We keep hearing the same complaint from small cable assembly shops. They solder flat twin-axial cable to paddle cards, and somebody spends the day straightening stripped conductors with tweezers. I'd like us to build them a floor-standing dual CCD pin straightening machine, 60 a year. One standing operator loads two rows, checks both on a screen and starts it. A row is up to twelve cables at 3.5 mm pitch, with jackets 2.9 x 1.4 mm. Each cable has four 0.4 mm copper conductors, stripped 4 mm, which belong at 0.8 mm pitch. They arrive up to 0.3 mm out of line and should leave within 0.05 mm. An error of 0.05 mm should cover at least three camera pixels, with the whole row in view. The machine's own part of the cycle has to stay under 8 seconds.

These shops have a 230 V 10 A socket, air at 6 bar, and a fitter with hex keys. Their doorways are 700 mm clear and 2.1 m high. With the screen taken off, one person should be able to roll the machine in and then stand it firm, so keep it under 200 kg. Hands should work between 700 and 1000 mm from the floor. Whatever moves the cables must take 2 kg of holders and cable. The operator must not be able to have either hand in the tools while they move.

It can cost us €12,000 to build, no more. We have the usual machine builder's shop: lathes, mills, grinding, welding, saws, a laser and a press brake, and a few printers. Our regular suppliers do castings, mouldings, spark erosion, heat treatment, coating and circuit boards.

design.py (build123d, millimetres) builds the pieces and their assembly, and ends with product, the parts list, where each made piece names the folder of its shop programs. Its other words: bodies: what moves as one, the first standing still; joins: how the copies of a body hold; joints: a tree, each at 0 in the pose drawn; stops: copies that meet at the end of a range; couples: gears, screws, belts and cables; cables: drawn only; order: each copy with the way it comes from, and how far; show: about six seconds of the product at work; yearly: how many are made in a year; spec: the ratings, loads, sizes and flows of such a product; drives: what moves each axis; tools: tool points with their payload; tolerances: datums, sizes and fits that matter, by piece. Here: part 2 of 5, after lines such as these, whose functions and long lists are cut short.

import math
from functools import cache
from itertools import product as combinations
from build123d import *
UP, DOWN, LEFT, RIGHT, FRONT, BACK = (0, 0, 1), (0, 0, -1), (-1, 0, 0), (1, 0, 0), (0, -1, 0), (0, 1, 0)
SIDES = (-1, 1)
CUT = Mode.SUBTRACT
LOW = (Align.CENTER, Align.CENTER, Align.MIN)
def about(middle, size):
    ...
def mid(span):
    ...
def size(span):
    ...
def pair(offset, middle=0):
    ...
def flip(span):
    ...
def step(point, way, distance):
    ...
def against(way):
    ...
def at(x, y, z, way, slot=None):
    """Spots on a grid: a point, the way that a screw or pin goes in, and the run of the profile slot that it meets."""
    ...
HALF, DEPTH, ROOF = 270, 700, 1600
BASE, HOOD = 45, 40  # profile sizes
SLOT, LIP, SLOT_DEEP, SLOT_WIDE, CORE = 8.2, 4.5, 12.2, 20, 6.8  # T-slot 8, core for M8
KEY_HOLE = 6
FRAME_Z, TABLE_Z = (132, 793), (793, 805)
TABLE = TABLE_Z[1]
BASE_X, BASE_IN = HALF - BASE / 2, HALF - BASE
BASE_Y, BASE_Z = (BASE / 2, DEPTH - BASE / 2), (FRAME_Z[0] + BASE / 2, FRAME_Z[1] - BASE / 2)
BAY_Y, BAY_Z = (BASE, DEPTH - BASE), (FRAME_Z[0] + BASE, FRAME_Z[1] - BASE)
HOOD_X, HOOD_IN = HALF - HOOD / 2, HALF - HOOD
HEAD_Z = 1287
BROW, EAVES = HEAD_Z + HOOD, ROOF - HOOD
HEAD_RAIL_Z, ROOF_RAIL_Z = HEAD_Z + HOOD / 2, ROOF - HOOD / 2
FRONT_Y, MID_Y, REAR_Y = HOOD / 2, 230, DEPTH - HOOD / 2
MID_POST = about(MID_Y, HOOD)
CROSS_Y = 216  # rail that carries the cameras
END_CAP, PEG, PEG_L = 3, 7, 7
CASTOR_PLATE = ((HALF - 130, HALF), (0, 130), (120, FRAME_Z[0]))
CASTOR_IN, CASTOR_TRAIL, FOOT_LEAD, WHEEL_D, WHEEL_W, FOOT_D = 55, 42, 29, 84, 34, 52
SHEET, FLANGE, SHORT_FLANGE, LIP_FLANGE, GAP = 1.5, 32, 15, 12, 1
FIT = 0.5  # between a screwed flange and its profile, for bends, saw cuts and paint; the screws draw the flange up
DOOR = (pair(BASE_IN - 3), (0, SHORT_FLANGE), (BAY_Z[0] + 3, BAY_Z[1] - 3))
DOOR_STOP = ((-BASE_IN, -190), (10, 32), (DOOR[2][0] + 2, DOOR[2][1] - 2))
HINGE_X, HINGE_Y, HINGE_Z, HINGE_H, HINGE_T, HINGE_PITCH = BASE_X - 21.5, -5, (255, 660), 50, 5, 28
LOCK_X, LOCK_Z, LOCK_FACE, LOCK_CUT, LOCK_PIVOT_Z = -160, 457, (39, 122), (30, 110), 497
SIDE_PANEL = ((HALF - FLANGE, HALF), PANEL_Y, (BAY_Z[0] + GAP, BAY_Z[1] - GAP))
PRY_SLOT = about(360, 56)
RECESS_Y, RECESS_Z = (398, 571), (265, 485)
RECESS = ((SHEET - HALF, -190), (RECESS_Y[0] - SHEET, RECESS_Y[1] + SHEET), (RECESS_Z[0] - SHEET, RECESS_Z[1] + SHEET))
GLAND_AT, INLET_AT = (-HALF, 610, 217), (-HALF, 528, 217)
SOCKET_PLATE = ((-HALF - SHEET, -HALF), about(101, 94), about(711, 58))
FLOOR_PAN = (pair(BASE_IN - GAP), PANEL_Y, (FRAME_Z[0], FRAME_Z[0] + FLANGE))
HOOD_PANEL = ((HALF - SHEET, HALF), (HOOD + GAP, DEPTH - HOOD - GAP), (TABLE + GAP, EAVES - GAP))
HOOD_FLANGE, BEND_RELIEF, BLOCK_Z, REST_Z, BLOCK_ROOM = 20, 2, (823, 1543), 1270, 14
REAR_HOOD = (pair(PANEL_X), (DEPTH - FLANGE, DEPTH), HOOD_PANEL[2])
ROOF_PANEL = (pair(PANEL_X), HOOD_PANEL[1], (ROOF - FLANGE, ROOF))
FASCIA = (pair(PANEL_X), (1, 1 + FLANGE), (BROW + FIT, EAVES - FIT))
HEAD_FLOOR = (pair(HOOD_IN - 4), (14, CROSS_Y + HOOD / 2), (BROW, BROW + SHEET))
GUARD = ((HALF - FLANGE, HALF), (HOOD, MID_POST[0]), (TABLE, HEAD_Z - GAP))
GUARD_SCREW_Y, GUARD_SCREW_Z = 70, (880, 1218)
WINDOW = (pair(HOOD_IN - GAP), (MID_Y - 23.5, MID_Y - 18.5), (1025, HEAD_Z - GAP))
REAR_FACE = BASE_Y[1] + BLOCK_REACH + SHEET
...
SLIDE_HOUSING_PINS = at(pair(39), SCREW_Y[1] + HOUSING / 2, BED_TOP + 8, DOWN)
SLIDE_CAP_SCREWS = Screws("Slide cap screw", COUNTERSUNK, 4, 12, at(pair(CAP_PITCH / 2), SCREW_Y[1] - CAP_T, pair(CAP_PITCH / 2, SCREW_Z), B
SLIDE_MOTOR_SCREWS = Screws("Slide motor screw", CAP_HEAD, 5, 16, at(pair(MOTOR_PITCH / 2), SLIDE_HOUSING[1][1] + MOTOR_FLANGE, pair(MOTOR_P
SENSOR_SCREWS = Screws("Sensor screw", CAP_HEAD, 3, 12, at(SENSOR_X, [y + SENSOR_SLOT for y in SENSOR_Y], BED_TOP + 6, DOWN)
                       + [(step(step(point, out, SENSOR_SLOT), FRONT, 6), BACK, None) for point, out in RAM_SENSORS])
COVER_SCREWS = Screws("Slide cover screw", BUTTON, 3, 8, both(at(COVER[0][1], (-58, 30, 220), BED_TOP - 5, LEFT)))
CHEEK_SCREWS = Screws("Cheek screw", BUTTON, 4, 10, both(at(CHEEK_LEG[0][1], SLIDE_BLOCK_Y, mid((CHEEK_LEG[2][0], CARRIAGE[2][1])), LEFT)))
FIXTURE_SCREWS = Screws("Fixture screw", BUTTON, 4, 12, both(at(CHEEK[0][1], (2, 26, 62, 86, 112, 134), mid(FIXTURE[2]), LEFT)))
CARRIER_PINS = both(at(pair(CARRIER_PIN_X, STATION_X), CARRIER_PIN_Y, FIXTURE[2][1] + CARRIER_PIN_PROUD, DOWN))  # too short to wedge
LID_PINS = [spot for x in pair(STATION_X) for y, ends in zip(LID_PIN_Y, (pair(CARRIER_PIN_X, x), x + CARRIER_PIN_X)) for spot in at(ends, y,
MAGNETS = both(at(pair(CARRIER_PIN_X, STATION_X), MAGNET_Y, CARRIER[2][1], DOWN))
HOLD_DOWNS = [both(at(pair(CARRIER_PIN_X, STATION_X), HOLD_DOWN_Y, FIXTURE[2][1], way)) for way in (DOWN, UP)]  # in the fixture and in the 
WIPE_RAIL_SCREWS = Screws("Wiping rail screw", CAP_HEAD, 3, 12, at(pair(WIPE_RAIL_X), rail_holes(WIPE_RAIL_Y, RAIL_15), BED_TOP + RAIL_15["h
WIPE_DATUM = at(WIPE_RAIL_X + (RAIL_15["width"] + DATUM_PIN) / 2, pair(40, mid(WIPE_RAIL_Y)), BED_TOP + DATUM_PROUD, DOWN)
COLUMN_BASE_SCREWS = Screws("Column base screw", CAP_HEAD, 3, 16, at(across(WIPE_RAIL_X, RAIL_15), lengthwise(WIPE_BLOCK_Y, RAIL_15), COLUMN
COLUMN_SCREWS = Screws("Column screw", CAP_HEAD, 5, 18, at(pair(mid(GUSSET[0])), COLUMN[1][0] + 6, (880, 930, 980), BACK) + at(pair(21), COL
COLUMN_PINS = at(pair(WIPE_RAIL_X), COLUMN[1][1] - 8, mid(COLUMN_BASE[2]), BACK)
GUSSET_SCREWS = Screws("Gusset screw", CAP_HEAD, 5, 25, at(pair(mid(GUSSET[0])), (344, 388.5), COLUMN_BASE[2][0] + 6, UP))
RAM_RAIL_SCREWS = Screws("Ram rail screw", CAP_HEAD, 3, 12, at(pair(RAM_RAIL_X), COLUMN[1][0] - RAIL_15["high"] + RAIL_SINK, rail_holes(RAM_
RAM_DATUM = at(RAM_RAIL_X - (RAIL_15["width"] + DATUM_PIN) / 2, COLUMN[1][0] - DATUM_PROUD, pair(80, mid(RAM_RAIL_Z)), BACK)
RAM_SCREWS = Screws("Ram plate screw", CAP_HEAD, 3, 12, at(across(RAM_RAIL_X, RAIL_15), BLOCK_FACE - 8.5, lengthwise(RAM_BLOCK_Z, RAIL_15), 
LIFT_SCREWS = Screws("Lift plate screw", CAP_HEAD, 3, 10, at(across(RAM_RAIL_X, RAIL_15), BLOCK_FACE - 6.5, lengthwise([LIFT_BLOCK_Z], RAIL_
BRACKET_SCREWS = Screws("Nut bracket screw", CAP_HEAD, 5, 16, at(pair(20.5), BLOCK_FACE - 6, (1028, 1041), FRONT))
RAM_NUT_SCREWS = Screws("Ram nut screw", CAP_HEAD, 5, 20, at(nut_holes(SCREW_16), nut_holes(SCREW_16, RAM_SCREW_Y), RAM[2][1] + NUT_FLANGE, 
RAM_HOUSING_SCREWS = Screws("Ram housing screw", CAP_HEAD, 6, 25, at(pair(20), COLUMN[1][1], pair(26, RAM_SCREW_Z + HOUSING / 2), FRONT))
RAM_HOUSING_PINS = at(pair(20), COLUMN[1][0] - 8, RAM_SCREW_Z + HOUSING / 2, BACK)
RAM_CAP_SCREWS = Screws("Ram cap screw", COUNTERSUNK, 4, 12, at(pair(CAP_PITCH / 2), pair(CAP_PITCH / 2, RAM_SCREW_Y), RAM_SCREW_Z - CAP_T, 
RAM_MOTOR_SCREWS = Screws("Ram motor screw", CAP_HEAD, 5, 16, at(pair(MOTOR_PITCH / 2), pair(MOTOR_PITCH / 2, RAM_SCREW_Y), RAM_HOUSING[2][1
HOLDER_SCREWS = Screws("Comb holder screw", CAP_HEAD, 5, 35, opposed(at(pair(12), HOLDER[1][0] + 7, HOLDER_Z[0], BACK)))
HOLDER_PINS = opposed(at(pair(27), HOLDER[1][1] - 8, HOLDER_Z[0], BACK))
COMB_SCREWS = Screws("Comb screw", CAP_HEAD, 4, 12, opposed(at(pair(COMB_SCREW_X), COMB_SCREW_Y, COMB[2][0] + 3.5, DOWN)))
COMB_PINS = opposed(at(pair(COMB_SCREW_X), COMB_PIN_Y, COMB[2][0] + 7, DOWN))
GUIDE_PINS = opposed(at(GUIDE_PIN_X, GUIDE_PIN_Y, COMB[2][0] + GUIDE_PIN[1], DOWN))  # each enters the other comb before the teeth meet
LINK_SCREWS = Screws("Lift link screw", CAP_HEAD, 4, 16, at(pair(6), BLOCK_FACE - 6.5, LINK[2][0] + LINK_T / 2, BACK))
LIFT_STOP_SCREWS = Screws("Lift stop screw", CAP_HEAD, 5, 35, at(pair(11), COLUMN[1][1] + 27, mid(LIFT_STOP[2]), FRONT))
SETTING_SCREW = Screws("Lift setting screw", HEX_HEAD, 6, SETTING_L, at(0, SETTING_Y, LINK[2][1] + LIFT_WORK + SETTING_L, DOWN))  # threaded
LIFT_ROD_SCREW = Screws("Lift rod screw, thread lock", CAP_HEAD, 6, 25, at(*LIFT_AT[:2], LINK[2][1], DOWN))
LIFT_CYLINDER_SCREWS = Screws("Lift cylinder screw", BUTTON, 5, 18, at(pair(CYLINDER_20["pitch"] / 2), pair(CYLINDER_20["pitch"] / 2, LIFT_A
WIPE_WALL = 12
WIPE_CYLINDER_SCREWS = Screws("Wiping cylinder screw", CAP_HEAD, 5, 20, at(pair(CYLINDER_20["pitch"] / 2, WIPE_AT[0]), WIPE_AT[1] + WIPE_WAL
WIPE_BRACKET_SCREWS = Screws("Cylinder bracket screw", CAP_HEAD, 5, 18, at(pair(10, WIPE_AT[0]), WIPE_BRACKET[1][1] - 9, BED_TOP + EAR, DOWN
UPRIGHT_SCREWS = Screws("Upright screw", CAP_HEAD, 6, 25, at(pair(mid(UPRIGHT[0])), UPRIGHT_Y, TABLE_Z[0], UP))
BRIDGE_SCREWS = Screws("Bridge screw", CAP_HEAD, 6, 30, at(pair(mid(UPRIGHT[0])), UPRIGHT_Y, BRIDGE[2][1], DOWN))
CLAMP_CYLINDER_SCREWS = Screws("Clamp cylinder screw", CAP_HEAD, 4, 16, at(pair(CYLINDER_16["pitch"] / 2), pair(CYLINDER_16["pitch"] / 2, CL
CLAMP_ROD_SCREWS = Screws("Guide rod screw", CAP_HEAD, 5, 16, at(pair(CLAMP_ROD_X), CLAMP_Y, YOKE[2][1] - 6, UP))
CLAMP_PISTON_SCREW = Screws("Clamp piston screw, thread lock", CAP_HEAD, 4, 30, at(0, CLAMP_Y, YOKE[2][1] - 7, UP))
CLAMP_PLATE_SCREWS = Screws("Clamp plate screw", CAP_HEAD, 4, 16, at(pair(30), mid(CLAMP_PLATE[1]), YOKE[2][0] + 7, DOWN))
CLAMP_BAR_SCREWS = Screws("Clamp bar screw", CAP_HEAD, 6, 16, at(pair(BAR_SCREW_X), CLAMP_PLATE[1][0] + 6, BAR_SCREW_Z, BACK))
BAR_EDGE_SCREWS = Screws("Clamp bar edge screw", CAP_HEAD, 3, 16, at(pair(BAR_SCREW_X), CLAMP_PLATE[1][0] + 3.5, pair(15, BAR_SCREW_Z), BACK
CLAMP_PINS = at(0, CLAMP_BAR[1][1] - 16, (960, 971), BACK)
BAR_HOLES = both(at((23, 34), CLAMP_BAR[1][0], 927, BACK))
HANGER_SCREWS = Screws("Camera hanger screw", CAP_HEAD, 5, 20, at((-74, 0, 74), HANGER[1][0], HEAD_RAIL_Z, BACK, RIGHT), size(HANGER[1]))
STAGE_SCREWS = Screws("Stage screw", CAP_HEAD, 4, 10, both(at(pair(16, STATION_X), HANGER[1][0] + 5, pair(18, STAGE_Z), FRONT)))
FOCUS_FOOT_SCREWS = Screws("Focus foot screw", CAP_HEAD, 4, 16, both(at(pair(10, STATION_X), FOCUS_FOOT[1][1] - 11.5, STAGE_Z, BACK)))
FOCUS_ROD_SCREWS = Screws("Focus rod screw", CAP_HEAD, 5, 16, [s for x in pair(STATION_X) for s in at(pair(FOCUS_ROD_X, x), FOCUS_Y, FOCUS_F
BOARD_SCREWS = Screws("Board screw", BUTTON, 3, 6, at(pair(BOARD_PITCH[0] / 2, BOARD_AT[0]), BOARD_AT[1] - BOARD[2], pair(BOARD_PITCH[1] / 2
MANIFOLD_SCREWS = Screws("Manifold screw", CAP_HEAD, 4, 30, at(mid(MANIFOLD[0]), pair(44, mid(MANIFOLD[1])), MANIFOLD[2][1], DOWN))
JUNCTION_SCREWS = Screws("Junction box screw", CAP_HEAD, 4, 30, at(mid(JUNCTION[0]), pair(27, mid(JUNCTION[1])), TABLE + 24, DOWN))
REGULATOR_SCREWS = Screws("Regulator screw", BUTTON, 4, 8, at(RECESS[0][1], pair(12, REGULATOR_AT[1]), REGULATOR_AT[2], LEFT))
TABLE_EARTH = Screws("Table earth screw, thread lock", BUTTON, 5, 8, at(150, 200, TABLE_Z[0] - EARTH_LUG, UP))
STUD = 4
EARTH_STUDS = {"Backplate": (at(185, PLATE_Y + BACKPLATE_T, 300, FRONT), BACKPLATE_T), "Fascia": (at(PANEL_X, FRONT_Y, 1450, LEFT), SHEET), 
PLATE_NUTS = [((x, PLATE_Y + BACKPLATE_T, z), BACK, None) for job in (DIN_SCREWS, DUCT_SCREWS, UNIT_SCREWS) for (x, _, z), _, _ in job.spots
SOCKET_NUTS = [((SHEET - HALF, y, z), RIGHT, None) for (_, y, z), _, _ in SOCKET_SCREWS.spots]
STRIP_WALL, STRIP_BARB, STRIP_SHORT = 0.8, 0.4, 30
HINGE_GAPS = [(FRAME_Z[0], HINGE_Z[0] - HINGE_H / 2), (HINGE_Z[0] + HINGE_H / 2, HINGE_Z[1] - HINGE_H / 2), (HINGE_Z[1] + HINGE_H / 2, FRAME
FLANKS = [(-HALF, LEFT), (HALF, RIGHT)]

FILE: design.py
STRIPS = {
    "Base post strip": (size(FRAME_Z), [s for x, out in FLANKS for s in at(x, BASE_Y, FRAME_Z[0], UP, out)] + at(-BASE_X, 0, FRAME_Z[0], UP, FRONT) + at(pair(BASE_X), DEPTH, FRAME_Z[0], UP, BACK)),
    **{f"{name} hinge strip": (size(gap), at(BASE_X, 0, gap[0], UP, FRONT)) for name, gap in zip(("Lower", "Middle", "Upper"), HINGE_GAPS)},
    "Base cross strip": (2 * BASE_IN, at(-BASE_IN, 0, BASE_Z, RIGHT, FRONT) + at(-BASE_IN, DEPTH, BASE_Z, RIGHT, BACK)),
    "Base side strip": (size(BAY_Y), [s for x, out in FLANKS for s in at(x, BAY_Y[0], BASE_Z, BACK, out)]),
    "Rear post strip": (ROOF - END_CAP - TABLE, [s for x, out in FLANKS for s in at(x, REAR_Y, TABLE, UP, out)] + at(pair(HOOD_X), DEPTH, TABLE, UP, BACK)),
    "Mid post strip": (HEAD_Z - TABLE, at(-HALF, MID_Y, TABLE, UP, LEFT)),
    "Inner post strip": (WINDOW[2][0] - TABLE, [s for x, (_, out) in zip(pair(HOOD_IN), FLANKS) for s in at(x, MID_Y, TABLE, UP, against(out))]),
    "Head side strip": (EAVES - BROW - 2 * STRIP_SHORT, [s for x, out in FLANKS for s in at(x, FRONT_Y, BROW + STRIP_SHORT, UP, out)]),
    "Head post strip": (EAVES - BROW, at(pair(HOOD_X), 0, BROW, UP, FRONT)),
    "Head rail strip": (MID_POST[1] - HOOD, [s for x, out in FLANKS for s in at(x, HOOD, HEAD_RAIL_Z, BACK, out)]),
    "Roof rail strip": (DEPTH - 2 * HOOD, [s for x, out in FLANKS for s in at(x, HOOD, ROOF_RAIL_Z, BACK, out)] + at(pair(HOOD_X), HOOD, ROOF, BACK, UP)),
    "Rear rail strip": (2 * HOOD_IN, at(-HOOD_IN, DEPTH, ROOF_RAIL_Z, RIGHT, BACK) + at(-HOOD_IN, REAR_Y, ROOF, RIGHT, UP))}


# ---------------------------------------------------------------- features
def seat(envelope):
    """A piece's own origin: the middle of its underside."""
    return mid(envelope[0]), mid(envelope[1]), envelope[2][0]


def datum(origin):
    """Lets features be given by their place in the machine, while the piece is built round its own origin."""
    return Locations(against(seat(origin) if isinstance(origin[0], tuple) else origin))


def facing(point, way, x=None):
    """A place whose z axis points that way."""
    return Plane(point, x_dir=x or (UP if abs(way[0]) > 0.9 else (way[1], -way[0], 0) if abs(way[1]) > 0.9 else RIGHT), z_dir=way).location


def outline(points):
    """A polygon; a third number rounds that corner."""
    with BuildSketch() as sketch:
        Polygon(*[point[:2] for point in points], align=None)
        for u, v, radius in [point for point in points if len(point) > 2 and point[2]]:
            fillet(sketch.vertices().sort_by_distance((u, v, 0))[0], radius)
    return sketch.sketch


def oblong(u, v, radius=0):
    return [(u[0], v[0], radius), (u[1], v[0], radius), (u[1], v[1], radius), (u[0], v[1], radius)]


def symmetric(points):
    """The right half of an outline, and its mirror image."""
    return points + [(-point[0], *point[1:]) for point in reversed(points)]


def prism(axis, span, shape, mode=Mode.ADD):
    """Extrudes a sketch, or an outline's points, along an axis; the sketch lies in the two other coordinates."""
    plane = {"x": Plane.YZ.offset(span[0]), "y": Plane.XZ.offset(-span[1]), "z": Plane.XY.offset(span[0])}[axis]
    with BuildPart() as solid:
        extrude(plane * (outline(shape) if isinstance(shape, list) else shape), size(span), dir=plane.z_dir)
    add(solid.part, mode=mode)


def block(x, y, z, mode=Mode.ADD):
    with Locations((mid(x), mid(y), mid(z))):
        Box(size(x), size(y), size(z), mode=mode)


def rounds(spots, d, length, start=0, mode=Mode.ADD):
    with Locations(*[facing(step(point, way, start), way) for point, way, _ in spots]):
        Cylinder(d / 2, length, align=LOW, mode=mode)


def holes(spots, d, depth, start=0):
    rounds(spots, d, depth, start, CUT)


def turned(points):
    """A body of revolution about z, from the (radius, z) points of its section."""
    with BuildPart() as body:
        revolve(Plane.XZ * outline(points), Axis.Z)
    return body.part


def sink(spots, points):
    """Cuts a body of revolution at each spot."""
    tool = turned(points)
    with Locations(*[facing(point, way) for point, way, _ in spots]):
        add(tool, mode=CUT)


def drill_point(d, depth):
    return [(d / 2, depth), (0, depth + d / 2 / math.tan(math.radians(59)))]


def blind(spots, d, depth):
    """A reamed hole, with the drill's cone past it."""
    sink(spots, [(0, 0), (d / 2, 0), (d / 2, depth), (round(d) / 2 - 0.1, depth), *drill_point(round(d) - 0.2, depth + 1)])


def threads(spots, d, reach):
    """Blind tapped holes for screws that reach so far from their spots."""
    depth, core = math.ceil(2 * (reach + 1.5 * PITCH[d])) / 2, round(d - PITCH[d] + 0.01, 1)
    sink(spots, [(0, 0), (d / 2, 0), (d / 2, depth), (core / 2, depth), *drill_point(core, depth + math.ceil(4 * PITCH[d]) / 2)])


def tapped(job, through=0):
    """The tapped holes for a set of screws: blind, or right through within that much past their tips."""
    holes(job.spots, job.d, job.length + through) if through else threads(job.spots, job.d, job.length)


def clearance(job, counterbore=0):
    """The holes that a set of screws passes through, countersunk, or counterbored so far back from the heads' seat."""
    bore, head = CLEARANCE[job.d] / 2, 1.12 * job.d
    if job.standard == COUNTERSUNK:
        mouth = [(0, 0), (head, 0), (bore, head - bore)]
    elif counterbore:
        mouth = [(0, -counterbore), (COUNTERBORE[job.d] / 2, -counterbore), (COUNTERBORE[job.d] / 2, 0), (bore, 0)]
    else:
        mouth = [(0, 0), (bore, 0)]
    sink(job.spots, [*mouth, (bore, job.length), (0, job.length)])


def bored(spots, d, depth, lead=0.5):
    """A fitting bore with a lead-in chamfer."""
    sink(spots, [(0, 0), (d / 2 + lead, 0), (d / 2, lead), (d / 2, depth), (0, depth)])


def axis_of(way):
    return [abs(w) for w in way].index(1)


def flange(face, skin, side, edge, depth, span, t=SHEET):
    """A flange along a span of a sheet; the sheet's outer face lies at skin, and the flange's at edge. The inside radius is t."""
    section = [(3 * t, 0, 0), (0, 0, 2 * t), (0, depth, 0), (t, depth, 0), (t, t, t), (3 * t, t, 0)]
    points = [(edge - sum(side) * a, skin - sum(face) * b, r) for a, b, r in section]
    prism("xyz"[3 - axis_of(face) - axis_of(side)], span, points if axis_of(side) < axis_of(face) else [(v, u, r) for u, v, r in points])


def folded(envelope, face, flanges, t=SHEET):
    """A sheet on one side of its envelope, with flanges on others: {side: depth} or {side: (depth, span)}."""
    edge = lambda way: envelope[axis_of(way)][sum(way) > 0]
    web = [list(span) for span in envelope]
    web[axis_of(face)] = sorted((edge(face), edge(face) - sum(face) * t))
    for side in flanges:
        web[axis_of(side)][sum(side) > 0] -= sum(side) * 2 * t
    block(*web)
    for side, depth in flanges.items():
        depth, span = depth if isinstance(depth, tuple) else (depth, web[3 - axis_of(face) - axis_of(side)])
        flange(face, edge(face), side, edge(side), depth, span, t)


def slot_cut(span, centre, apart, wide, turn=0):
    """An upright slot with round ends."""
    with BuildSketch() as slot:
        with Locations(centre):
            SlotCenterToCenter(apart, wide, rotation=turn)
    prism("z", span, slot.sketch, CUT)


def rim(depth, *sides):
    return dict.fromkeys(sides, depth)


# ---------------------------------------------------------------- frame
def slot_section(width):
    face, floor = width / 2, SLOT_WIDE / 2 - 4.7
    return symmetric([(SLOT / 2, face + 1), (SLOT / 2, face - LIP), (SLOT_WIDE / 2, face - LIP), (SLOT_WIDE / 2, face - 7), (floor, face - SLOT_DEEP)])


@cache
def profile_section(width):
    with BuildSketch() as section:
        RectangleRounded(width, width, 3)
        with PolarLocations(0, 4):
            Polygon(*reversed(slot_section(width)), align=None, mode=CUT)
        Circle(CORE / 2, mode=CUT)
        with GridLocations(width / 2 + 11, width / 2 + 11, 2, 2):
            Rectangle(width / 2 - 15, width / 2 - 15, mode=CUT)
    return section.sketch


@cache
def round_section():
    with BuildSketch() as section:
        with Locations((-HOOD / 2, -HOOD / 2)):
            Circle(HOOD)
        Rectangle(HOOD, HOOD, mode=Mode.INTERSECT)
    return section.sketch


def profile(width, length, tapped_ends=(), thread=24, key_holes=(), capped=False):
    """A length of T-slot profile along z; its core is tapped M8 at the ends named, and a key reaches its neighbours' screws through the key holes."""
    with BuildPart() as bar:
        extrude(profile_section(width), length)
        for way in tapped_ends:
            holes(at(0, 0, length * (way == DOWN), way), 8, thread)
        for z, way in key_holes:
            holes(at(0, 0, z, way), KEY_HOLE, width, -width / 2)
        if capped:
            holes(at(0, 0, length, DOWN), PEG + PRESS, PEG_L + 2)
    return bar.part


def make_base_post():
    return profile(BASE, size(FRAME_Z), [UP], 16, [(z - FRAME_Z[0], way) for z in BASE_Z for way in (RIGHT, BACK)])


def make_base_cross_rail():
    return profile(BASE, 2 * BASE_IN, [UP, DOWN])


def make_base_side_rail():
    return profile(BASE, size(BAY_Y), [UP, DOWN])


def make_rear_post():
    return profile(HOOD, ROOF - END_CAP - TABLE, [UP], key_holes=[(ROOF_RAIL_Z - TABLE, way) for way in (RIGHT, BACK)], capped=True)


def make_mid_post():
    return profile(HOOD, HEAD_Z - TABLE, [UP, DOWN])


def make_head_post():
    return profile(HOOD, EAVES - BROW, [UP, DOWN])


def make_hood_cross_rail():
    return profile(HOOD, 2 * HOOD_IN, [UP, DOWN])


def make_roof_rail():
    return profile(HOOD, DEPTH - 2 * HOOD, [DOWN])


def make_head_rail():
    return profile(HOOD, MID_POST[1] - HOOD, key_holes=[(CROSS_Y - HOOD, RIGHT), (MID_Y - HOOD, BACK)])


def round_profile_section():
    with BuildSketch() as section:
        add(round_section())
        with PolarLocations(0, 2, 90, 180):
            Polygon(*reversed(slot_section(HOOD)), align=None, mode=CUT)
        Circle(CORE / 2, mode=CUT)
        with Locations((-15.5, -15.5)):
            Rectangle(5, 5, mode=CUT)
    return section.sketch


def make_round_rail():
    length = 2 * (HALF - END_CAP)
    with BuildPart() as rail:
        extrude(round_profile_section(), length)
        holes(at(0, -HOOD / 2, pair(HOOD_X, length / 2), BACK), KEY_HOLE, HOOD)
        holes(at(0, 0, 0, UP) + at(0, 0, length, DOWN), PEG + PRESS, PEG_L + 2)
    return rail.part


def make_castor_plate():
    (inner, outer), (front, back), z = CASTOR_PLATE
    with BuildPart() as plate, datum(CASTOR_PLATE):
        prism("z", z, [(inner, front, 3), (outer, front, 3), (outer, back, 3), (outer - BASE, back, 3), (inner, front + BASE, 3)])
        clearance(CASTOR_POSTS)
        clearance(CASTOR_SLOTS)
        holes(at(outer - CASTOR_IN, CASTOR_IN, z[0], UP), 12, size(z))
    return plate.part


TABLE_PLATE = (pair(HALF), (0, DEPTH), TABLE_Z)


def table_blank():
    with BuildPart() as table, datum(TABLE_PLATE):
        prism("z", TABLE_Z, oblong(*TABLE_PLATE[:2], 3))
        prism("z", TABLE_Z, oblong(*MOTOR_WELL, 6), CUT)
        prism("z", TABLE_Z, oblong(about(mid(HATCH[0]), 44), about(mid(HATCH[1]), 96), 10), CUT)
        holes(at(pair(CABLE_X), CABLE_Y, TABLE, DOWN), CABLE_HOLE, size(TABLE_Z))
        holes(at(pair(START_X), START_Y, TABLE, DOWN), PANEL_HOLE, size(TABLE_Z))
        for job in (TABLE_SCREWS, POST_FEET, UPRIGHT_SCREWS):
            clearance(job)
        for job in (BED_SCREWS, HATCH_SCREWS, GUARD_FEET, MANIFOLD_SCREWS, JUNCTION_SCREWS, TABLE_EARTH):
            tapped(job, through=size(TABLE_Z))
    return table.part


def make_table():
    with BuildPart() as table:
        add(table_blank())
        with datum(TABLE_PLATE):
            prism("z", BED_SEAT[2], oblong(BED_SEAT[0], (BED[1][0], BED_SEAT[1][1]), SEAT_CORNER), CUT)
            holes(at(pair(START_X), START_Y, TABLE, DOWN), START_WELL, START_SINK + START_SEAT)
    return table.part


def make_start_collar():
    """Stands in the table's well, held down by the button, and keeps out a forearm or an elbow."""
    bore, mouth, outside, top = PANEL_HOLE / 2, START_MOUTH / 2, (START_WELL - 1) / 2, START_SEAT + START_SINK + START_RIM
    return turned([(bore, 0), (outside, 0), (outside, top, 1.5), (mouth, top, 1.5), (mouth, START_SEAT), (bore, START_SEAT)])


# ---------------------------------------------------------------- panels
def vent_slots(axis, span, centres):
    """A field of upright slots."""
    with BuildSketch() as field:
        with Locations(*centres):
            SlotOverall(*VENT_SLOT, rotation=90)
    prism(axis, span, field.sketch, CUT)


def earth_hole(name):
    spots, sheet = EARTH_STUDS[name]
    holes(spots, STUD, sheet)  # for a clinch stud


def make_door():
    with BuildPart() as door, datum(DOOR):
        folded(DOOR, FRONT, rim(SHORT_FLANGE, LEFT, RIGHT, UP, DOWN))
        prism("y", (0, SHEET), oblong(about(LOCK_X, LOCK_CUT[0]), about(LOCK_Z, LOCK_CUT[1]), 2), CUT)
        holes(HINGE_DOOR_SCREWS.spots, CLEARANCE[5], SHEET, HINGE_T)
        clearance(BUMPER_SCREWS)
        earth_hole("Door")
    return door.part


def make_door_stop():
    with BuildPart() as stop, datum(DOOR_STOP):
        folded(DOOR_STOP, BACK, {LEFT: size(DOOR_STOP[1])})
        clearance(DOOR_STOP_SCREWS)
    return stop.part


def side_panel(side):
    envelope = (SIDE_PANEL[0] if side > 0 else flip(SIDE_PANEL[0]), *SIDE_PANEL[1:])
    face = envelope[0][side > 0]
    folded(envelope, (side, 0, 0), rim(SHORT_FLANGE, UP, DOWN) | rim(FLANGE, FRONT, BACK))
    for z in SIDE_PANEL[2]:
        block(about(face, 12), PRY_SLOT, about(z, 12), CUT)
    clearance(SIDE_SCREWS)


LEFT_PANEL = (flip(SIDE_PANEL[0]), *SIDE_PANEL[1:])


def make_left_base_panel():
    skin = (-HALF, SHEET - HALF)
    with BuildPart() as panel, datum(LEFT_PANEL):
        side_panel(-1)
        prism("x", skin, oblong(RECESS_Y, RECESS_Z, 1), CUT)
        prism("x", skin, oblong(about(mid(SOCKET_PLATE[1]), 64), about(mid(SOCKET_PLATE[2]), 36), 3), CUT)
        holes(at(*GLAND_AT, RIGHT), 20.3, SHEET)
        holes(at(*INLET_AT, RIGHT), 16.3, SHEET)
        holes(SOCKET_NUTS, CLINCH[3][0], SHEET, -SHEET)
    return panel.part


def make_right_base_panel():
    with BuildPart() as panel, datum(SIDE_PANEL):
        side_panel(1)
    return panel.part


def make_air_recess():
    with BuildPart() as recess, datum(RECESS):
        folded(RECESS, RIGHT, rim(size(RECESS[0]), UP, DOWN, FRONT, BACK))
        clearance(REGULATOR_SCREWS)
        holes(AIR_HOLES, GROMMET_HOLE, SHEET)
    return recess.part


def make_socket_plate():
    with BuildPart() as plate, datum(SOCKET_PLATE):
        prism("x", SOCKET_PLATE[0], oblong(*SOCKET_PLATE[1:], 3))
        holes(at(SOCKET_PLATE[0][0], mid(SOCKET_PLATE[1]), mid(SOCKET_PLATE[2]), RIGHT), PANEL_HOLE, SHEET)
        clearance(SOCKET_SCREWS)
    return plate.part


def make_rear_base_panel():
    with BuildPart() as panel, datum(REAR_PANEL):
        folded(REAR_PANEL, BACK, rim(SHORT_FLANGE, UP, DOWN))
        vent_slots("y", (REAR_FACE - SHEET, REAR_FACE), [(x, z) for x in VENT_X for z in PANEL_SCREW_Z])
        clearance(REAR_SCREWS)
    return panel.part


def make_floor_pan():
    with BuildPart() as pan, datum(FLOOR_PAN):
        folded(FLOOR_PAN, DOWN, rim(LIP_FLANGE, LEFT, RIGHT) | rim(FLANGE, FRONT, BACK))
        vent_slots("z", (FRAME_Z[0], FRAME_Z[0] + SHEET), [(x, FLOOR_VENT_Y) for x in VENT_X])
        clearance(FLOOR_SCREWS)
    return pan.part


def make_backplate():
    with BuildPart() as plate, datum(BACKPLATE):
        folded(BACKPLATE, FRONT, rim(FLANGE, LEFT, RIGHT), BACKPLATE_T)
        holes(at(pair(CABLE_X), PLATE_Y, CABLE_Z, BACK), CABLE_HOLE, BACKPLATE_T)
        clearance(BACKPLATE_SCREWS)
        holes(PLATE_NUTS, CLINCH[4][0], BACKPLATE_T, -BACKPLATE_T)
        earth_hole("Backplate")
        holes(BOARD_SCREWS.spots, 4.2, BACKPLATE_T, BOARD[2] + STANDOFF)  # for clinch standoffs
    return plate.part


def make_cable_guide():
    with BuildPart() as guide, datum(CABLE_GUIDE):
        folded(CABLE_GUIDE, UP, {BACK: size(CABLE_GUIDE[2])}, BACKPLATE_T)
        holes(at(CABLE_X, CABLE_Y, CABLE_GUIDE[2][1], DOWN), CABLE_HOLE, BACKPLATE_T)
        holes([((x, y, z), way, None) for x in pair(GUIDE_REACH, CABLE_X) for (_, y, z), way, _ in GUIDE_SCREWS.spots[2:]], CLEARANCE[5], BACKPLATE_T)  # for either side
    return guide.part

def hood_panel(side):
    (front, back), (low, high) = HOOD_PANEL[1:]
    face, skin, post, bend = (side, 0, 0), sorted(side * x for x in HOOD_PANEL[0]), MID_POST[1] + GAP, 2 * SHEET
    foot, head = BLOCK_Z[0] + BLOCK_ROOM, BLOCK_Z[1] - BLOCK_ROOM
    prism("x", skin, [(post, low + bend), (back, low + bend), (back, high - bend), (front, high - bend), (front, BROW + GAP, 2), (post, BROW + GAP, 1)])
    flange(face, side * HALF, UP, high, HOOD_FLANGE, (front, back))  # the flanges turn inward
    flange(face, side * HALF, DOWN, low, HOOD_FLANGE, (post, back))
    for way, edge, span in ((FRONT, post, (foot, REST_Z - BLOCK_ROOM)), (BACK, back, (foot, CABLE_GUIDE[2][0] - 4)), (BACK, back, (CABLE_GUIDE[2][1] + 4, head))):
        block(skin, pair(bend + SHEET, edge), (span[0] - BEND_RELIEF, span[1] + BEND_RELIEF), CUT)
        flange(face, side * HALF, way, edge, HOOD_FLANGE, span)
    clearance(HOOD_PANEL_SCREWS)


LEFT_HOOD = (flip(HOOD_PANEL[0]), *HOOD_PANEL[1:])


def make_left_hood_panel():
    rise = VENT_PITCH * math.sin(math.radians(60))
    field = [((j + i % 2 / 2) * VENT_PITCH, i * rise) for i in range(-6, 7) for j in range(-6, 7)]
    with BuildPart() as panel, datum(LEFT_HOOD):
        hood_panel(-1)
        holes([((-HALF, FAN_AT[1] + u, FAN_AT[2] + v), RIGHT, None) for u, v in field if math.hypot(u, v) <= VENT_D / 2], VENT_HOLE, SHEET)
        clearance(FAN_SCREWS)
        clearance(SADDLE_SCREWS)
    return panel.part


def make_right_hood_panel():
    with BuildPart() as panel, datum(HOOD_PANEL):
        hood_panel(1)
        holes(at(*MONITOR_GROMMET, LEFT), CABLE_HOLE, SHEET)
    return panel.part


def make_rear_hood_panel():
    with BuildPart() as panel, datum(REAR_HOOD):
        folded(REAR_HOOD, BACK, rim(SHORT_FLANGE, UP, DOWN) | rim(FLANGE, LEFT, RIGHT))
        vent_slots("y", (DEPTH - SHEET, DEPTH), [(x, HOOD_VENT_Z) for x in VENT_X])
        clearance(REAR_HOOD_SCREWS)
    return panel.part


def make_roof_panel():
    with BuildPart() as roof, datum(ROOF_PANEL):
        folded(ROOF_PANEL, UP, rim((FLANGE, (90, ROOF_PANEL[1][1] - 2 * SHEET)), LEFT, RIGHT) | {FRONT: (SHORT_FLANGE, pair(180)), BACK: SHORT_FLANGE})
        holes(at(*TOWER_AT, DOWN), 14, SHEET)
        clearance(TOWER_SCREWS)
        clearance(ROOF_SCREWS)
    return roof.part


def make_fascia():
    with BuildPart() as fascia, datum(FASCIA):
        folded(FASCIA, FRONT, rim(LIP_FLANGE, UP, DOWN) | rim(FLANGE, LEFT, RIGHT))
        prism("y", (FASCIA[1][0], FASCIA[1][0] + SHEET), oblong(about(TOUCH_AT[0], TOUCH_CUT[0]), about(TOUCH_AT[2], TOUCH_CUT[1]), 2), CUT)
        holes(at(*LAMP_AT, BACK) + at(*STOP_AT, BACK), PANEL_HOLE, SHEET)
        holes(at(*ISOLATOR_AT, BACK), SPINDLE_HOLE, SHEET)
        holes(ISOLATOR_SCREWS.spots, CLEARANCE[4], ISOLATOR_SCREWS.length)
        earth_hole("Fascia")
        clearance(FASCIA_SCREWS)
    return fascia.part


def make_head_floor():
    with BuildPart() as floor, datum(HEAD_FLOOR):
        prism("z", HEAD_FLOOR[2], oblong(*HEAD_FLOOR[:2], 3))
        holes([((x, y, BROW), UP, None) for x, y in FLOOR_GROMMETS], GROMMET_HOLE, SHEET)
        clearance(HEAD_FLOOR_SCREWS)
        clearance(LIGHT_SCREWS)
    return floor.part


def guard(envelope, side):
    x = sorted((side * (HOOD_X + 10), side * (GUARD[0][0] - 10)))
    folded(envelope, (side, 0, 0), rim(FLANGE - 6, UP, DOWN) | rim(FLANGE, FRONT, BACK))
    for z in GUARD_SCREW_Z:  # a key reaches the guard's screws through the front lip
        prism("y", (HOOD, HOOD + SHEET), oblong(x, about(z, 8), 3), CUT)
    for z, end in zip(CURTAIN_Z, SIDES):  # the light curtain is set up or down in these
        with BuildSketch() as slot:
            with Locations((CURTAIN_Y, z + end * (CURTAIN_SLOT / 2 - CURTAIN_SET))):
                SlotCenterToCenter(CURTAIN_SLOT, CLEARANCE[4], rotation=90)
        prism("x", about(side * HALF, 2 * SHEET), slot.sketch, CUT)
    for job in (GUARD_SCREWS, GUARD_FEET, GUARD_TOPS, SADDLE_SCREWS):
        clearance(job)


LEFT_GUARD = (flip(GUARD[0]), *GUARD[1:])


def make_left_guard():
    with BuildPart() as panel, datum(LEFT_GUARD):
        guard(LEFT_GUARD, -1)
    return panel.part


def make_right_guard():
    with BuildPart() as panel, datum(GUARD):
        guard(GUARD, 1)
    return panel.part


def make_window():
    with BuildPart() as pane, datum(WINDOW):
        prism("y", WINDOW[1], oblong(WINDOW[0], WINDOW[2], 3))
        holes(WINDOW_SCREWS.spots, WINDOW_SLEEVE + 0.8, size(WINDOW[1]))
    return pane.part


def make_table_hatch():
    with BuildPart() as hatch, datum(HATCH):
        prism("z", HATCH[2], oblong(*HATCH[:2], 3))
        holes(at(*TRUNK_AT, DOWN), TRUNK_HOLE, size(HATCH[2]))
        clearance(HATCH_SCREWS)
    return hatch.part


# ---------------------------------------------------------------- fixture slide
def make_bed():
    x, (front, back), z = BED
    well = MOTOR_WELL[0][1] - 2
    with BuildPart() as bed, datum(BED):
        prism("z", z, symmetric([(x[1], front, 2), (x[1], back, 2), (well, back, 2), (well, MOTOR_WELL[1][0], 7)]))
        prism("z", CHANNEL[2], oblong(*CHANNEL[:2], 9), CUT)
        clearance(BED_SCREWS, size(z))
        for job in (SLIDE_RAIL_SCREWS, WIPE_RAIL_SCREWS, END_PLATE_SCREWS, SLIDE_STOP_SCREWS, SLIDE_HOUSING_SCREWS, SENSOR_SCREWS, WIPE_BRACKET_SCREWS):
            tapped(job, through=size(z))
        holes(END_PLATE_PINS + SLIDE_HOUSING_PINS + SLIDE_DATUM + WIPE_DATUM, 4 + PRESS, 2 * size(z))
        tapped(COVER_SCREWS)
    return bed.part


def make_end_plate():
    with BuildPart() as plate, datum(END_PLATE):
        block(*END_PLATE)
        bored(at(0, END_PLATE[1][1], SCREW_Z, FRONT), 22.02, size(END_PLATE[1]))  # slides over the 608, whose outer ring floats
        holes(BUFFERS, 4, size(END_PLATE[1]))
        clearance(END_PLATE_SCREWS, 12)
        blind([(step(point, way, 8), UP, None) for point, way, _ in END_PLATE_PINS], 4 + SLIP, 9)
    return plate.part


def make_slide_stop():
    with BuildPart() as stop, datum(SLIDE_STOP):
        block(*SLIDE_STOP)
        holes(BUFFERS, 4, size(SLIDE_STOP[1]))
        clearance(SLIDE_STOP_SCREWS, 12)
    return stop.part


def make_carriage():
    x, (front, back), z = CARRIAGE
    shoulder = SLIDE_RAIL_X - RAIL_12["block"][0] / 2
    with BuildPart() as carriage, datum(CARRIAGE):
        prism("z", (CARRIAGE_SEAT, z[1]), symmetric([(x[1], front), (x[1], back), (NUT_NOTCH, back), (NUT_NOTCH, NUT_Y, 5.5)]))
        for ledge in (flip(CHEEK_LEG[0]), CHEEK_LEG[0]):
            block(ledge, *CHEEK_LEG[1:], CUT)
        block((shoulder - SHOULDER[0], shoulder), (front, back), (CARRIAGE_SEAT - SHOULDER[1], CARRIAGE_SEAT))
        block(pair(NUT_LUG), (front, NUT_Y), (z[0], CARRIAGE_SEAT))
        bored(at(0, NUT_Y, SCREW_Z, FRONT), SCREW_12["nut"][0] + 0.05, NUT_Y - front)
        tapped(SLIDE_NUT_SCREWS)
        clearance(CARRIAGE_SCREWS, 12)
        tapped(CHEEK_SCREWS)
    return carriage.part


def drive_bores(shoulder, way, screw):
    """From a screw's shoulder toward its motor: the seat of the bearing pair, the step behind it, and the motor's pilot."""
    spot = [(shoulder, way, None)]
    bored([(step(shoulder, way, CAP_GAP), way, None)], screw["bearing"], 2 * BEARING_W - CAP_GAP)
    holes(spot, CAP_BORE, CHAMBER[0])
    bored([(step(shoulder, way, HOUSING), against(way), None)], MOTOR_PILOT + 0.02, 4)
    holes(spot, CHAMBER_W - 6, HOUSING - mid(CHAMBER), mid(CHAMBER))


def make_slide_housing():
    x, y, z = SLIDE_HOUSING
    with BuildPart() as housing, datum(SLIDE_HOUSING):
        block(pair(MOTOR / 2), y, z)
        block(x, y, (BED_TOP, BED_TOP + EAR))
        prism("z", (SCREW_Z - CHAMBER_W / 2 + 2, z[1]), oblong(pair(CHAMBER_W / 2), (SCREW_Y[1] + CHAMBER[0], SCREW_Y[1] + CHAMBER[1]), 8.5), CUT)
        drive_bores((0, SCREW_Y[1], SCREW_Z), BACK, SCREW_12)
        tapped(SLIDE_CAP_SCREWS)
        tapped(SLIDE_MOTOR_SCREWS)
        clearance(SLIDE_HOUSING_SCREWS)
        holes(SLIDE_HOUSING_PINS, 4 + SLIP, EAR, -2)
    return housing.part


def make_ram_housing():
    x, y, z = RAM_HOUSING
    with BuildPart() as housing, datum(RAM_HOUSING):
        block(x, y, z)
        prism("y", (y[0], RAM_SCREW_Y + CHAMBER_W / 2 - 2), oblong(pair(CHAMBER_W / 2), (RAM_SCREW_Z + CHAMBER[0], RAM_SCREW_Z + CHAMBER[1]), 8.5), CUT)
        drive_bores((0, RAM_SCREW_Y, RAM_SCREW_Z), UP, SCREW_16)
        for job in (RAM_CAP_SCREWS, RAM_MOTOR_SCREWS, RAM_HOUSING_SCREWS):
            tapped(job)
        blind([(step(point, way, 8), FRONT, None) for point, way, _ in RAM_HOUSING_PINS], 4 + SLIP, 9)
    return housing.part


def make_bearing_cap():
    with BuildPart() as cap:
        with BuildSketch():
            RectangleRounded(CAP, CAP, 3)
        extrude(amount=CAP_T)
        Hole(CAP_BORE / 2)
        with datum((0, RAM_SCREW_Y, RAM_SCREW_Z - CAP_T)):
            clearance(RAM_CAP_SCREWS)
    return cap.part


def sleeve(outside, bore, length):
    with BuildPart() as ring:
        Cylinder(outside / 2, length, align=LOW)
        chamfer(ring.edges().filter_by(GeomType.CIRCLE), 0.3)
        Hole(bore / 2)
    return ring.part


def make_slide_collar():
    return sleeve(SCREW_12["journal"] + 5, SCREW_12["journal"] + 0.1, COLLAR)


def make_ram_collar():
    return sleeve(SCREW_16["journal"] + 5, SCREW_16["journal"] + 0.1, COLLAR)


def make_slide_cover():
    x, y, z = COVER
    top = (z[1] - SHEET, z[1])
    run = (CARRIAGE[1][0] + SLIDE_RANGE[0] - COVER_SLOT, y[1] + 10)  # open to the rear: the cover draws off forward, and the fixture stays on
    with BuildPart() as cover, datum(COVER):
        folded(COVER, UP, rim(size(z), LEFT, RIGHT, FRONT))
        for side in SIDES:
            prism("z", top, oblong(about(side * mid(CHEEK_LEG[0]), COVER_SLOT), run, 1.5), CUT)
        prism("z", top, oblong(about(0, size(HOLDER[0]) + 8), (HOLDER[1][0] - 4, y[1] + 10), 4), CUT)
        clearance(COVER_SCREWS)
    return cover.part


def make_fixture_cheek():
    (front, back), (low, high), (start, end), deck = *CHEEK_LEG[1:], CHEEK[1], CHEEK[2][0]
    with BuildPart() as cheek, datum(CHEEK):
        block(*CHEEK)
        prism("x", CHEEK_LEG[0], [(front, low), (back, low), (back, deck, 3.5), (end, deck), (end, high), (start, high), (start, deck), (front, deck, 3.5)])
        clearance(CHEEK_SCREWS)
        clearance(FIXTURE_SCREWS)
    return cheek.part


def make_left_fixture_cheek():
    return mirror(make_fixture_cheek(), Plane.YZ)


def make_fixture_plate():
    x, (front, back), z = FIXTURE
    horn, rebate = COMB[0][1] + 4, (CHEEK_LEG[0][0] - 0.5, x[1])
    with BuildPart() as plate, datum(FIXTURE):
        prism("z", z, symmetric([(x[1], front), (x[1], back), (horn, back), (horn, FIXTURE_NOTCH, 5.5)]))
        for span in (flip(rebate), rebate):
            block(span, (front, back), (z[0], CHEEK_LEG[2][1]), CUT)
        holes(CARRIER_PINS, 6 + PRESS, 30)
        holes(HOLD_DOWNS[0], 8.1, 3)
        tapped(FIXTURE_SCREWS)
    return plate.part


GROOVE_ROW = (CABLES - 1) * CABLE_PITCH + GROOVE_W
RUNOUTS = [(STRIP_Y - GROOVE_RUNOUT / 2, GROOVE_Z[0]), (STRIP_Y + JACKET_STOP[0] / 2, GROOVE_Z[0] + JACKET_STOP[1])]  # y and floor: ahead of the lip, and over it


def carrier_blank():
    x, y, z = CARRIER
    with BuildPart() as carrier, datum(CARRIER):
        prism("z", z, oblong(x, y, 3))
        block(about(STATION_X, GROOVE_ROW + 3), y, (GROOVE_Z[1], z[1]), CUT)
        holes(CARRIER_PINS[2:3], 6 + SLIP, 2 * size(z), -size(z))
        slot_cut(z, CARRIER_PINS[3][0][:2], 1.5, 6 + SLOT_PLAY)  # the second pin only clocks the carrier
        holes(LID_PINS, 4 + PRESS, 12)
        holes(MAGNETS, 6.1, 3)
        holes(HOLD_DOWNS[1], 8.1, 3)
    return carrier.part


def make_carrier():
    with BuildSketch() as grooves:  # one for each cable, so that a part row lies on the combs' pitch too
        with Locations((STATION_X, mid((CARRIER[1][0], RUNOUTS[0][0])))), GridLocations(CABLE_PITCH, 1, CABLES, 1):
            Rectangle(GROOVE_W, RUNOUTS[0][0] - CARRIER[1][0])
    with BuildPart() as carrier:
        add(carrier_blank())
        with datum(CARRIER):
            prism("z", GROOVE_Z, grooves.sketch, CUT)
            for y, floor in RUNOUTS:
                slot_cut((floor, GROOVE_Z[1]), (STATION_X, y), GROOVE_ROW, GROOVE_RUNOUT)
    return carrier.part


def make_carrier_lid():
    x, y, z = LID
    with BuildPart() as lid, datum(LID):
        prism("z", z, oblong(x, y, 3))
        holes([((*point[:2], z[1]), DOWN, None) for point, _, _ in LID_PINS[3:]], 4.4, size(z))
    return lid.part


def make_lid_pad():
    with BuildPart() as pad, datum(LID_PAD):  # 30 Shore A, so that thick and thin cables are gripped alike
        block(*LID_PAD)
    return pad.part


# ---------------------------------------------------------------- forming column
def make_column_base():
    x, y, z = COLUMN_BASE
    with BuildPart() as base, datum(COLUMN_BASE):
        block(x, y, z)
        for shoulder in ((x[0], x[0] + SHOULDER[0] - FIT), (x[1] - SHOULDER[0] + FIT, x[1])):  # both stand clear of the blocks; feeler gauges in the gap square the column
            block(shoulder, y, (z[0] - SHOULDER[1], z[0]))
        block(pair(TUNNEL), y, (z[0], TUNNEL_Z), CUT)
        clearance(COLUMN_BASE_SCREWS, 12)
        holes(COLUMN_BASE_SCREWS.spots, COLUMN_BASE_HOLE, COLUMN_BASE_SCREWS.length)
        clearance(GUSSET_SCREWS, 12)
        clearance(LIFT_CYLINDER_SCREWS)
        tapped(COLUMN_SCREWS)
        blind([(step(point, way, 8), way, None) for point, way, _ in COLUMN_PINS], 4 + SLIP, 9)
        threads(at(WIPE_AT[0], y[1], WIPE_AT[2], FRONT), 8, WIPE_STUD - ROD_NUT)
    return base.part


def make_column_plate():
    x, y, (low, high) = COLUMN
    with BuildPart() as plate, datum(COLUMN):
        prism("y", y, symmetric([(9, SCREW_Z + 9, 5.5), (9, low), (x[1], low), (x[1], COLUMN_SHOULDER), (COLUMN_NECK, COLUMN_SHOULDER, 9), (COLUMN_NECK, high)]))
        prism("y", y, oblong(about(0, size(LINK[0]) + 6), (LINK[2][0] - 3, LINK[2][0] + LINK_T + LIFT_STROKE + 3), 5.5), CUT)
        clearance(COLUMN_SCREWS, 12)
        clearance(RAM_HOUSING_SCREWS)
        tapped(RAM_RAIL_SCREWS)
        tapped(SENSOR_SCREWS)
        tapped(LIFT_STOP_SCREWS)
        holes(RAM_HOUSING_PINS + RAM_DATUM + COLUMN_PINS, 4 + PRESS, 40, -10)
        holes(at(0, y[0], STOP_PIN_Z, BACK), STOP_PIN + PRESS, size(y))
        holes(at(*TUBE_HOLE, BACK), 9, size(y))
    return plate.part


def make_column_gusset():
    x, (front, back), (low, high) = GUSSET
    with BuildPart() as gusset, datum(GUSSET):
        prism("x", x, [(front, low), (back, low), (back, low + 24), (front + 24, high), (front, high)])
        tapped(COLUMN_SCREWS)
        tapped(GUSSET_SCREWS)
    return gusset.part


def make_ram_plate():
    (left, right), y, (low, high) = RAM
    tip, (under, over) = FLAG[0][0], FLAG[2]
    with BuildPart() as plate, datum(RAM):
        prism("y", y, [(left, low), (right, low), (right, high), (left, high), (left, over, 5.5), (tip, over), (tip, under), (left, under, 5.5)])
        block(*FLAG)
        with BuildSketch() as slot:  # its ends stop the ram on the pin
            with Locations((0, STOP_PIN_Z - mid(RAM_RANGE))):
                SlotOverall(size(RAM_RANGE) + STOP_PIN, STOP_PIN + 0.4, rotation=90)
        prism("y", RAM[1], slot.sketch, CUT)
        clearance(RAM_SCREWS, 8)
        clearance(BRACKET_SCREWS, 8)
        tapped(HOLDER_SCREWS, through=4)
        holes(HOLDER_PINS, 4 + PRESS, 24)
    return plate.part


def make_nut_bracket():
    with BuildPart() as bracket, datum(NUT_BRACKET):
        block(*NUT_BRACKET)
        bored(at(0, RAM_SCREW_Y, NUT_BRACKET[2][1], DOWN), SCREW_16["nut"][0] + 0.05, size(NUT_BRACKET[2]))
        tapped(RAM_NUT_SCREWS)
        tapped(BRACKET_SCREWS)
    return bracket.part


def make_lift_plate():
    x, y, (low, high) = LIFT_PLATE
    shoulder = RAM_RAIL_X - RAIL_15["block"][0] / 2
    with BuildPart() as plate, datum(LIFT_PLATE):
        prism("y", y, symmetric([(8, SCREW_Z + 8, 5.5), (8, low), (x[1], low), (x[1], high)]))
        block((shoulder - SHOULDER[0], shoulder), (y[1], y[1] + SHOULDER[1]), (low, high))
        clearance(LIFT_SCREWS, 8)
        clearance(LINK_SCREWS, 8)
        tapped(HOLDER_SCREWS, through=4)
        holes(HOLDER_PINS, 4 + PRESS, 24)
    return plate.part


def make_lift_link():
    x, (front, back), (low, high) = LINK
    riser = COLUMN[1][1] + 4
    with BuildPart() as link, datum(LINK):
        prism("x", x, [(front, low), (riser + LINK_T, low, 3), (riser + LINK_T, LIFT_ROD_Z, 5.5), (back, LIFT_ROD_Z), (back, high), (riser, high, 3), (riser, low + LINK_T, 5.5), (front, low + LINK_T)])
        tapped(LINK_SCREWS)
        clearance(LIFT_ROD_SCREW)
    return link.part


def make_lift_stop():
    with BuildPart() as stop, datum(LIFT_STOP):
        block(*LIFT_STOP)
        clearance(LIFT_STOP_SCREWS, 8)
        tapped(SETTING_SCREW, through=1)
    return stop.part


def make_comb_holder():
    with BuildPart() as holder, datum(HOLDER):
        block(*HOLDER)
        clearance(HOLDER_SCREWS, 8)
        tapped(COMB_SCREWS, through=8)
        holes(COMB_PINS, 4 + PRESS, 24)
        blind([(step(point, way, 8), FRONT, None) for point, way, _ in HOLDER_PINS], 4 + SLIP, 9)
    return holder.part


# Two like combs pass each other. Their teeth run to points, so that a conductor up to half a pitch astray slides into its slot, and the slots' floors close on it
TOOTH_TIP, SLOT_FLOOR, SLOT_W = COMB[2][1] + TOOTH_REACH, COMB[2][1] - WIRE_D / 2, WIRE_D + WIRE_PLAY
TOOTH_POINTS = [-CABLE_PITCH / 2, *[place + WIRE_PITCH / 2 for place in WIRE_PLACES[:-1]], CABLE_PITCH / 2]


def flank_drop(wide):
    return wide / math.tan(math.radians(TOOTH_ANGLE / 2))

def comb_blank():
    x, (front, back), (low, plane) = COMB
    floor, land = plane - COMB_RELIEF, plane - PINCH / 2
    with BuildPart() as blank, datum(COMB):
        prism("x", x, [(front, low), (back, low), (back, land), (back - STOP_LAND, land), (back - STOP_LAND, floor), (front + BLADE, floor), (front + BLADE, TOOTH_TIP), (front, TOOTH_TIP)])
        clearance(COMB_SCREWS, 8)
        holes(COMB_PINS[:2], 4 + SLIP, COMB_T, -3)
        holes(GUIDE_PINS[:1], GUIDE_PIN[0] + PRESS, GUIDE_PIN[1])
        slot_cut((low, plane), (-GUIDE_PIN_X, GUIDE_PIN_Y), 2 * STAGGER + 1, GUIDE_PIN[0] + SLOT_PLAY, 90)  # holds the other comb's pin sideways only
    return blank.part


def make_comb():
    section = [(TOOTH_POINTS[0], TOOTH_TIP + 1), (TOOTH_POINTS[0], TOOTH_TIP)]
    for before, place, after in zip(TOOTH_POINTS, WIRE_PLACES, TOOTH_POINTS[1:]):
        left, right = about(place, SLOT_W)
        section += [(left, TOOTH_TIP - flank_drop(left - before)), (left, SLOT_FLOOR), (right, SLOT_FLOOR), (right, TOOTH_TIP - flank_drop(after - right)), (after, TOOTH_TIP)]
    with BuildSketch() as gaps:
        with Locations(*[(station + place, 0) for station in pair(STATION_X) for place in CABLE_PLACES]):
            Polygon(*section, (TOOTH_POINTS[-1], TOOTH_TIP + 1), align=None)
    with BuildPart() as tool:
        add(comb_blank())
        with datum(COMB):
            prism("y", (COMB[1][0], COMB[1][0] + BLADE), gaps.sketch, CUT)
    return tool.part


def make_cylinder_bracket():
    x, (front, back), (low, high) = WIPE_BRACKET
    with BuildPart() as bracket, datum(WIPE_BRACKET):
        prism("x", x, [(front, low), (back, low), (back, low + EAR), (front + WIPE_WALL, low + EAR), (front + WIPE_WALL, high), (front, high)])
        clearance(WIPE_CYLINDER_SCREWS)
        clearance(WIPE_BRACKET_SCREWS)
    return bracket.part


# ---------------------------------------------------------------- gantry and cable clamp
def make_upright():
    with BuildPart() as upright, datum(UPRIGHT):
        block(*UPRIGHT)
        tapped(UPRIGHT_SCREWS)
        tapped(BRIDGE_SCREWS)
    return upright.part


def make_bridge():
    x, (front, back), z = BRIDGE
    with BuildPart() as bridge, datum(BRIDGE):
        prism("z", z, symmetric([(BRIDGE_NOSE, front, 2), (BRIDGE_NOSE + 18, BRIDGE_BAR), (x[1], UPRIGHT[1][0]), (x[1], back, 2), (BRIDGE_GAP, back, 2), (BRIDGE_GAP, BRIDGE_BAR, 9)]))
        bored(at(pair(CLAMP_ROD_X), CLAMP_Y, z[1], DOWN), BUSH_D + PRESS, size(z))
        holes(at(0, CLAMP_Y, z[1], DOWN), CYLINDER_16["rod"] + 3, size(z))
        holes([((*point[:2], z[1]), DOWN, None) for point, _, _ in CLAMP_PLATE_SCREWS.spots], 9, size(z))  # the clamp plate's screws go in through these
        clearance(CLAMP_CYLINDER_SCREWS, 8)
        clearance(BRIDGE_SCREWS)
    return bridge.part


def make_clamp_yoke():
    with BuildPart() as yoke, datum(YOKE):
        block(*YOKE)
        for job in (CLAMP_ROD_SCREWS, CLAMP_PISTON_SCREW, CLAMP_PLATE_SCREWS):
            clearance(job, 8)
    return yoke.part


def make_clamp_plate():
    with BuildPart() as plate, datum(CLAMP_PLATE):
        block(*CLAMP_PLATE)
        tapped(CLAMP_PLATE_SCREWS)
        clearance(CLAMP_BAR_SCREWS, 8)
        clearance(BAR_EDGE_SCREWS, 8)
        holes(CLAMP_PINS, 4 + SLIP, 12, -8)
    return plate.part


def make_clamp_bar():
    x, y, z = CLAMP_BAR
    with BuildPart() as bar, datum(CLAMP_BAR):
        block(x, y, z)
        prism("y", (y[0], y[0] + 3), oblong(pair(42), (z[0] + 7, CLAMP_PLATE[2][0] - 6), 5.5), CUT)
        tapped(CLAMP_BAR_SCREWS, through=4)
        tapped(BAR_EDGE_SCREWS, through=6)
        holes(CLAMP_PINS, 4 + PRESS, 16)
        holes(BAR_HOLES, 4, size(y))  # tapped, for other pads
    return bar.part


def make_clamp_pad():
    (_, end), (front, back), z = PAD
    waist = 2 * STATION_X - end  # narrow between the stations, so that each lid is pressed at its middle
    with BuildPart() as pad, datum(PAD):
        prism("z", z, symmetric([(end, front), (end, back), (waist, back), (waist, front + 2, 1)]))
    return pad.part


def guide_rod(length, ends):
    with BuildPart() as rod:
        Cylinder(GUIDE_D / 2, length, align=LOW)
        chamfer(rod.edges().filter_by(GeomType.CIRCLE), GUIDE_EDGE)
        for way in ends:
            threads(at(0, 0, length * (way == DOWN), way), 5, 10)
    return rod.part


def make_clamp_guide_rod():
    return guide_rod(CLAMP_ROD, [UP])


def make_clamp_spacer():
    return sleeve(CYLINDER_16["rod"] + 1, CLEARANCE[4], CLAMP_SPACER)


# ---------------------------------------------------------------- camera mounts
def make_camera_hanger():
    x, y, z = HANGER
    with BuildPart() as hanger, datum(HANGER):
        prism("y", y, oblong(x, z, 3))
        prism("y", y, oblong(pair(64), (1236, HEAD_Z), 9), CUT)
        prism("y", y, oblong(pair(64), (1166, 1218), 9), CUT)
        clearance(HANGER_SCREWS)
        clearance(STAGE_SCREWS, 8)
    return hanger.part


def make_focus_foot():
    with BuildPart() as foot, datum(FOCUS_FOOT):
        block(*FOCUS_FOOT)
        clearance(FOCUS_FOOT_SCREWS, 12)
        clearance(FOCUS_ROD_SCREWS, 26)
    return foot.part
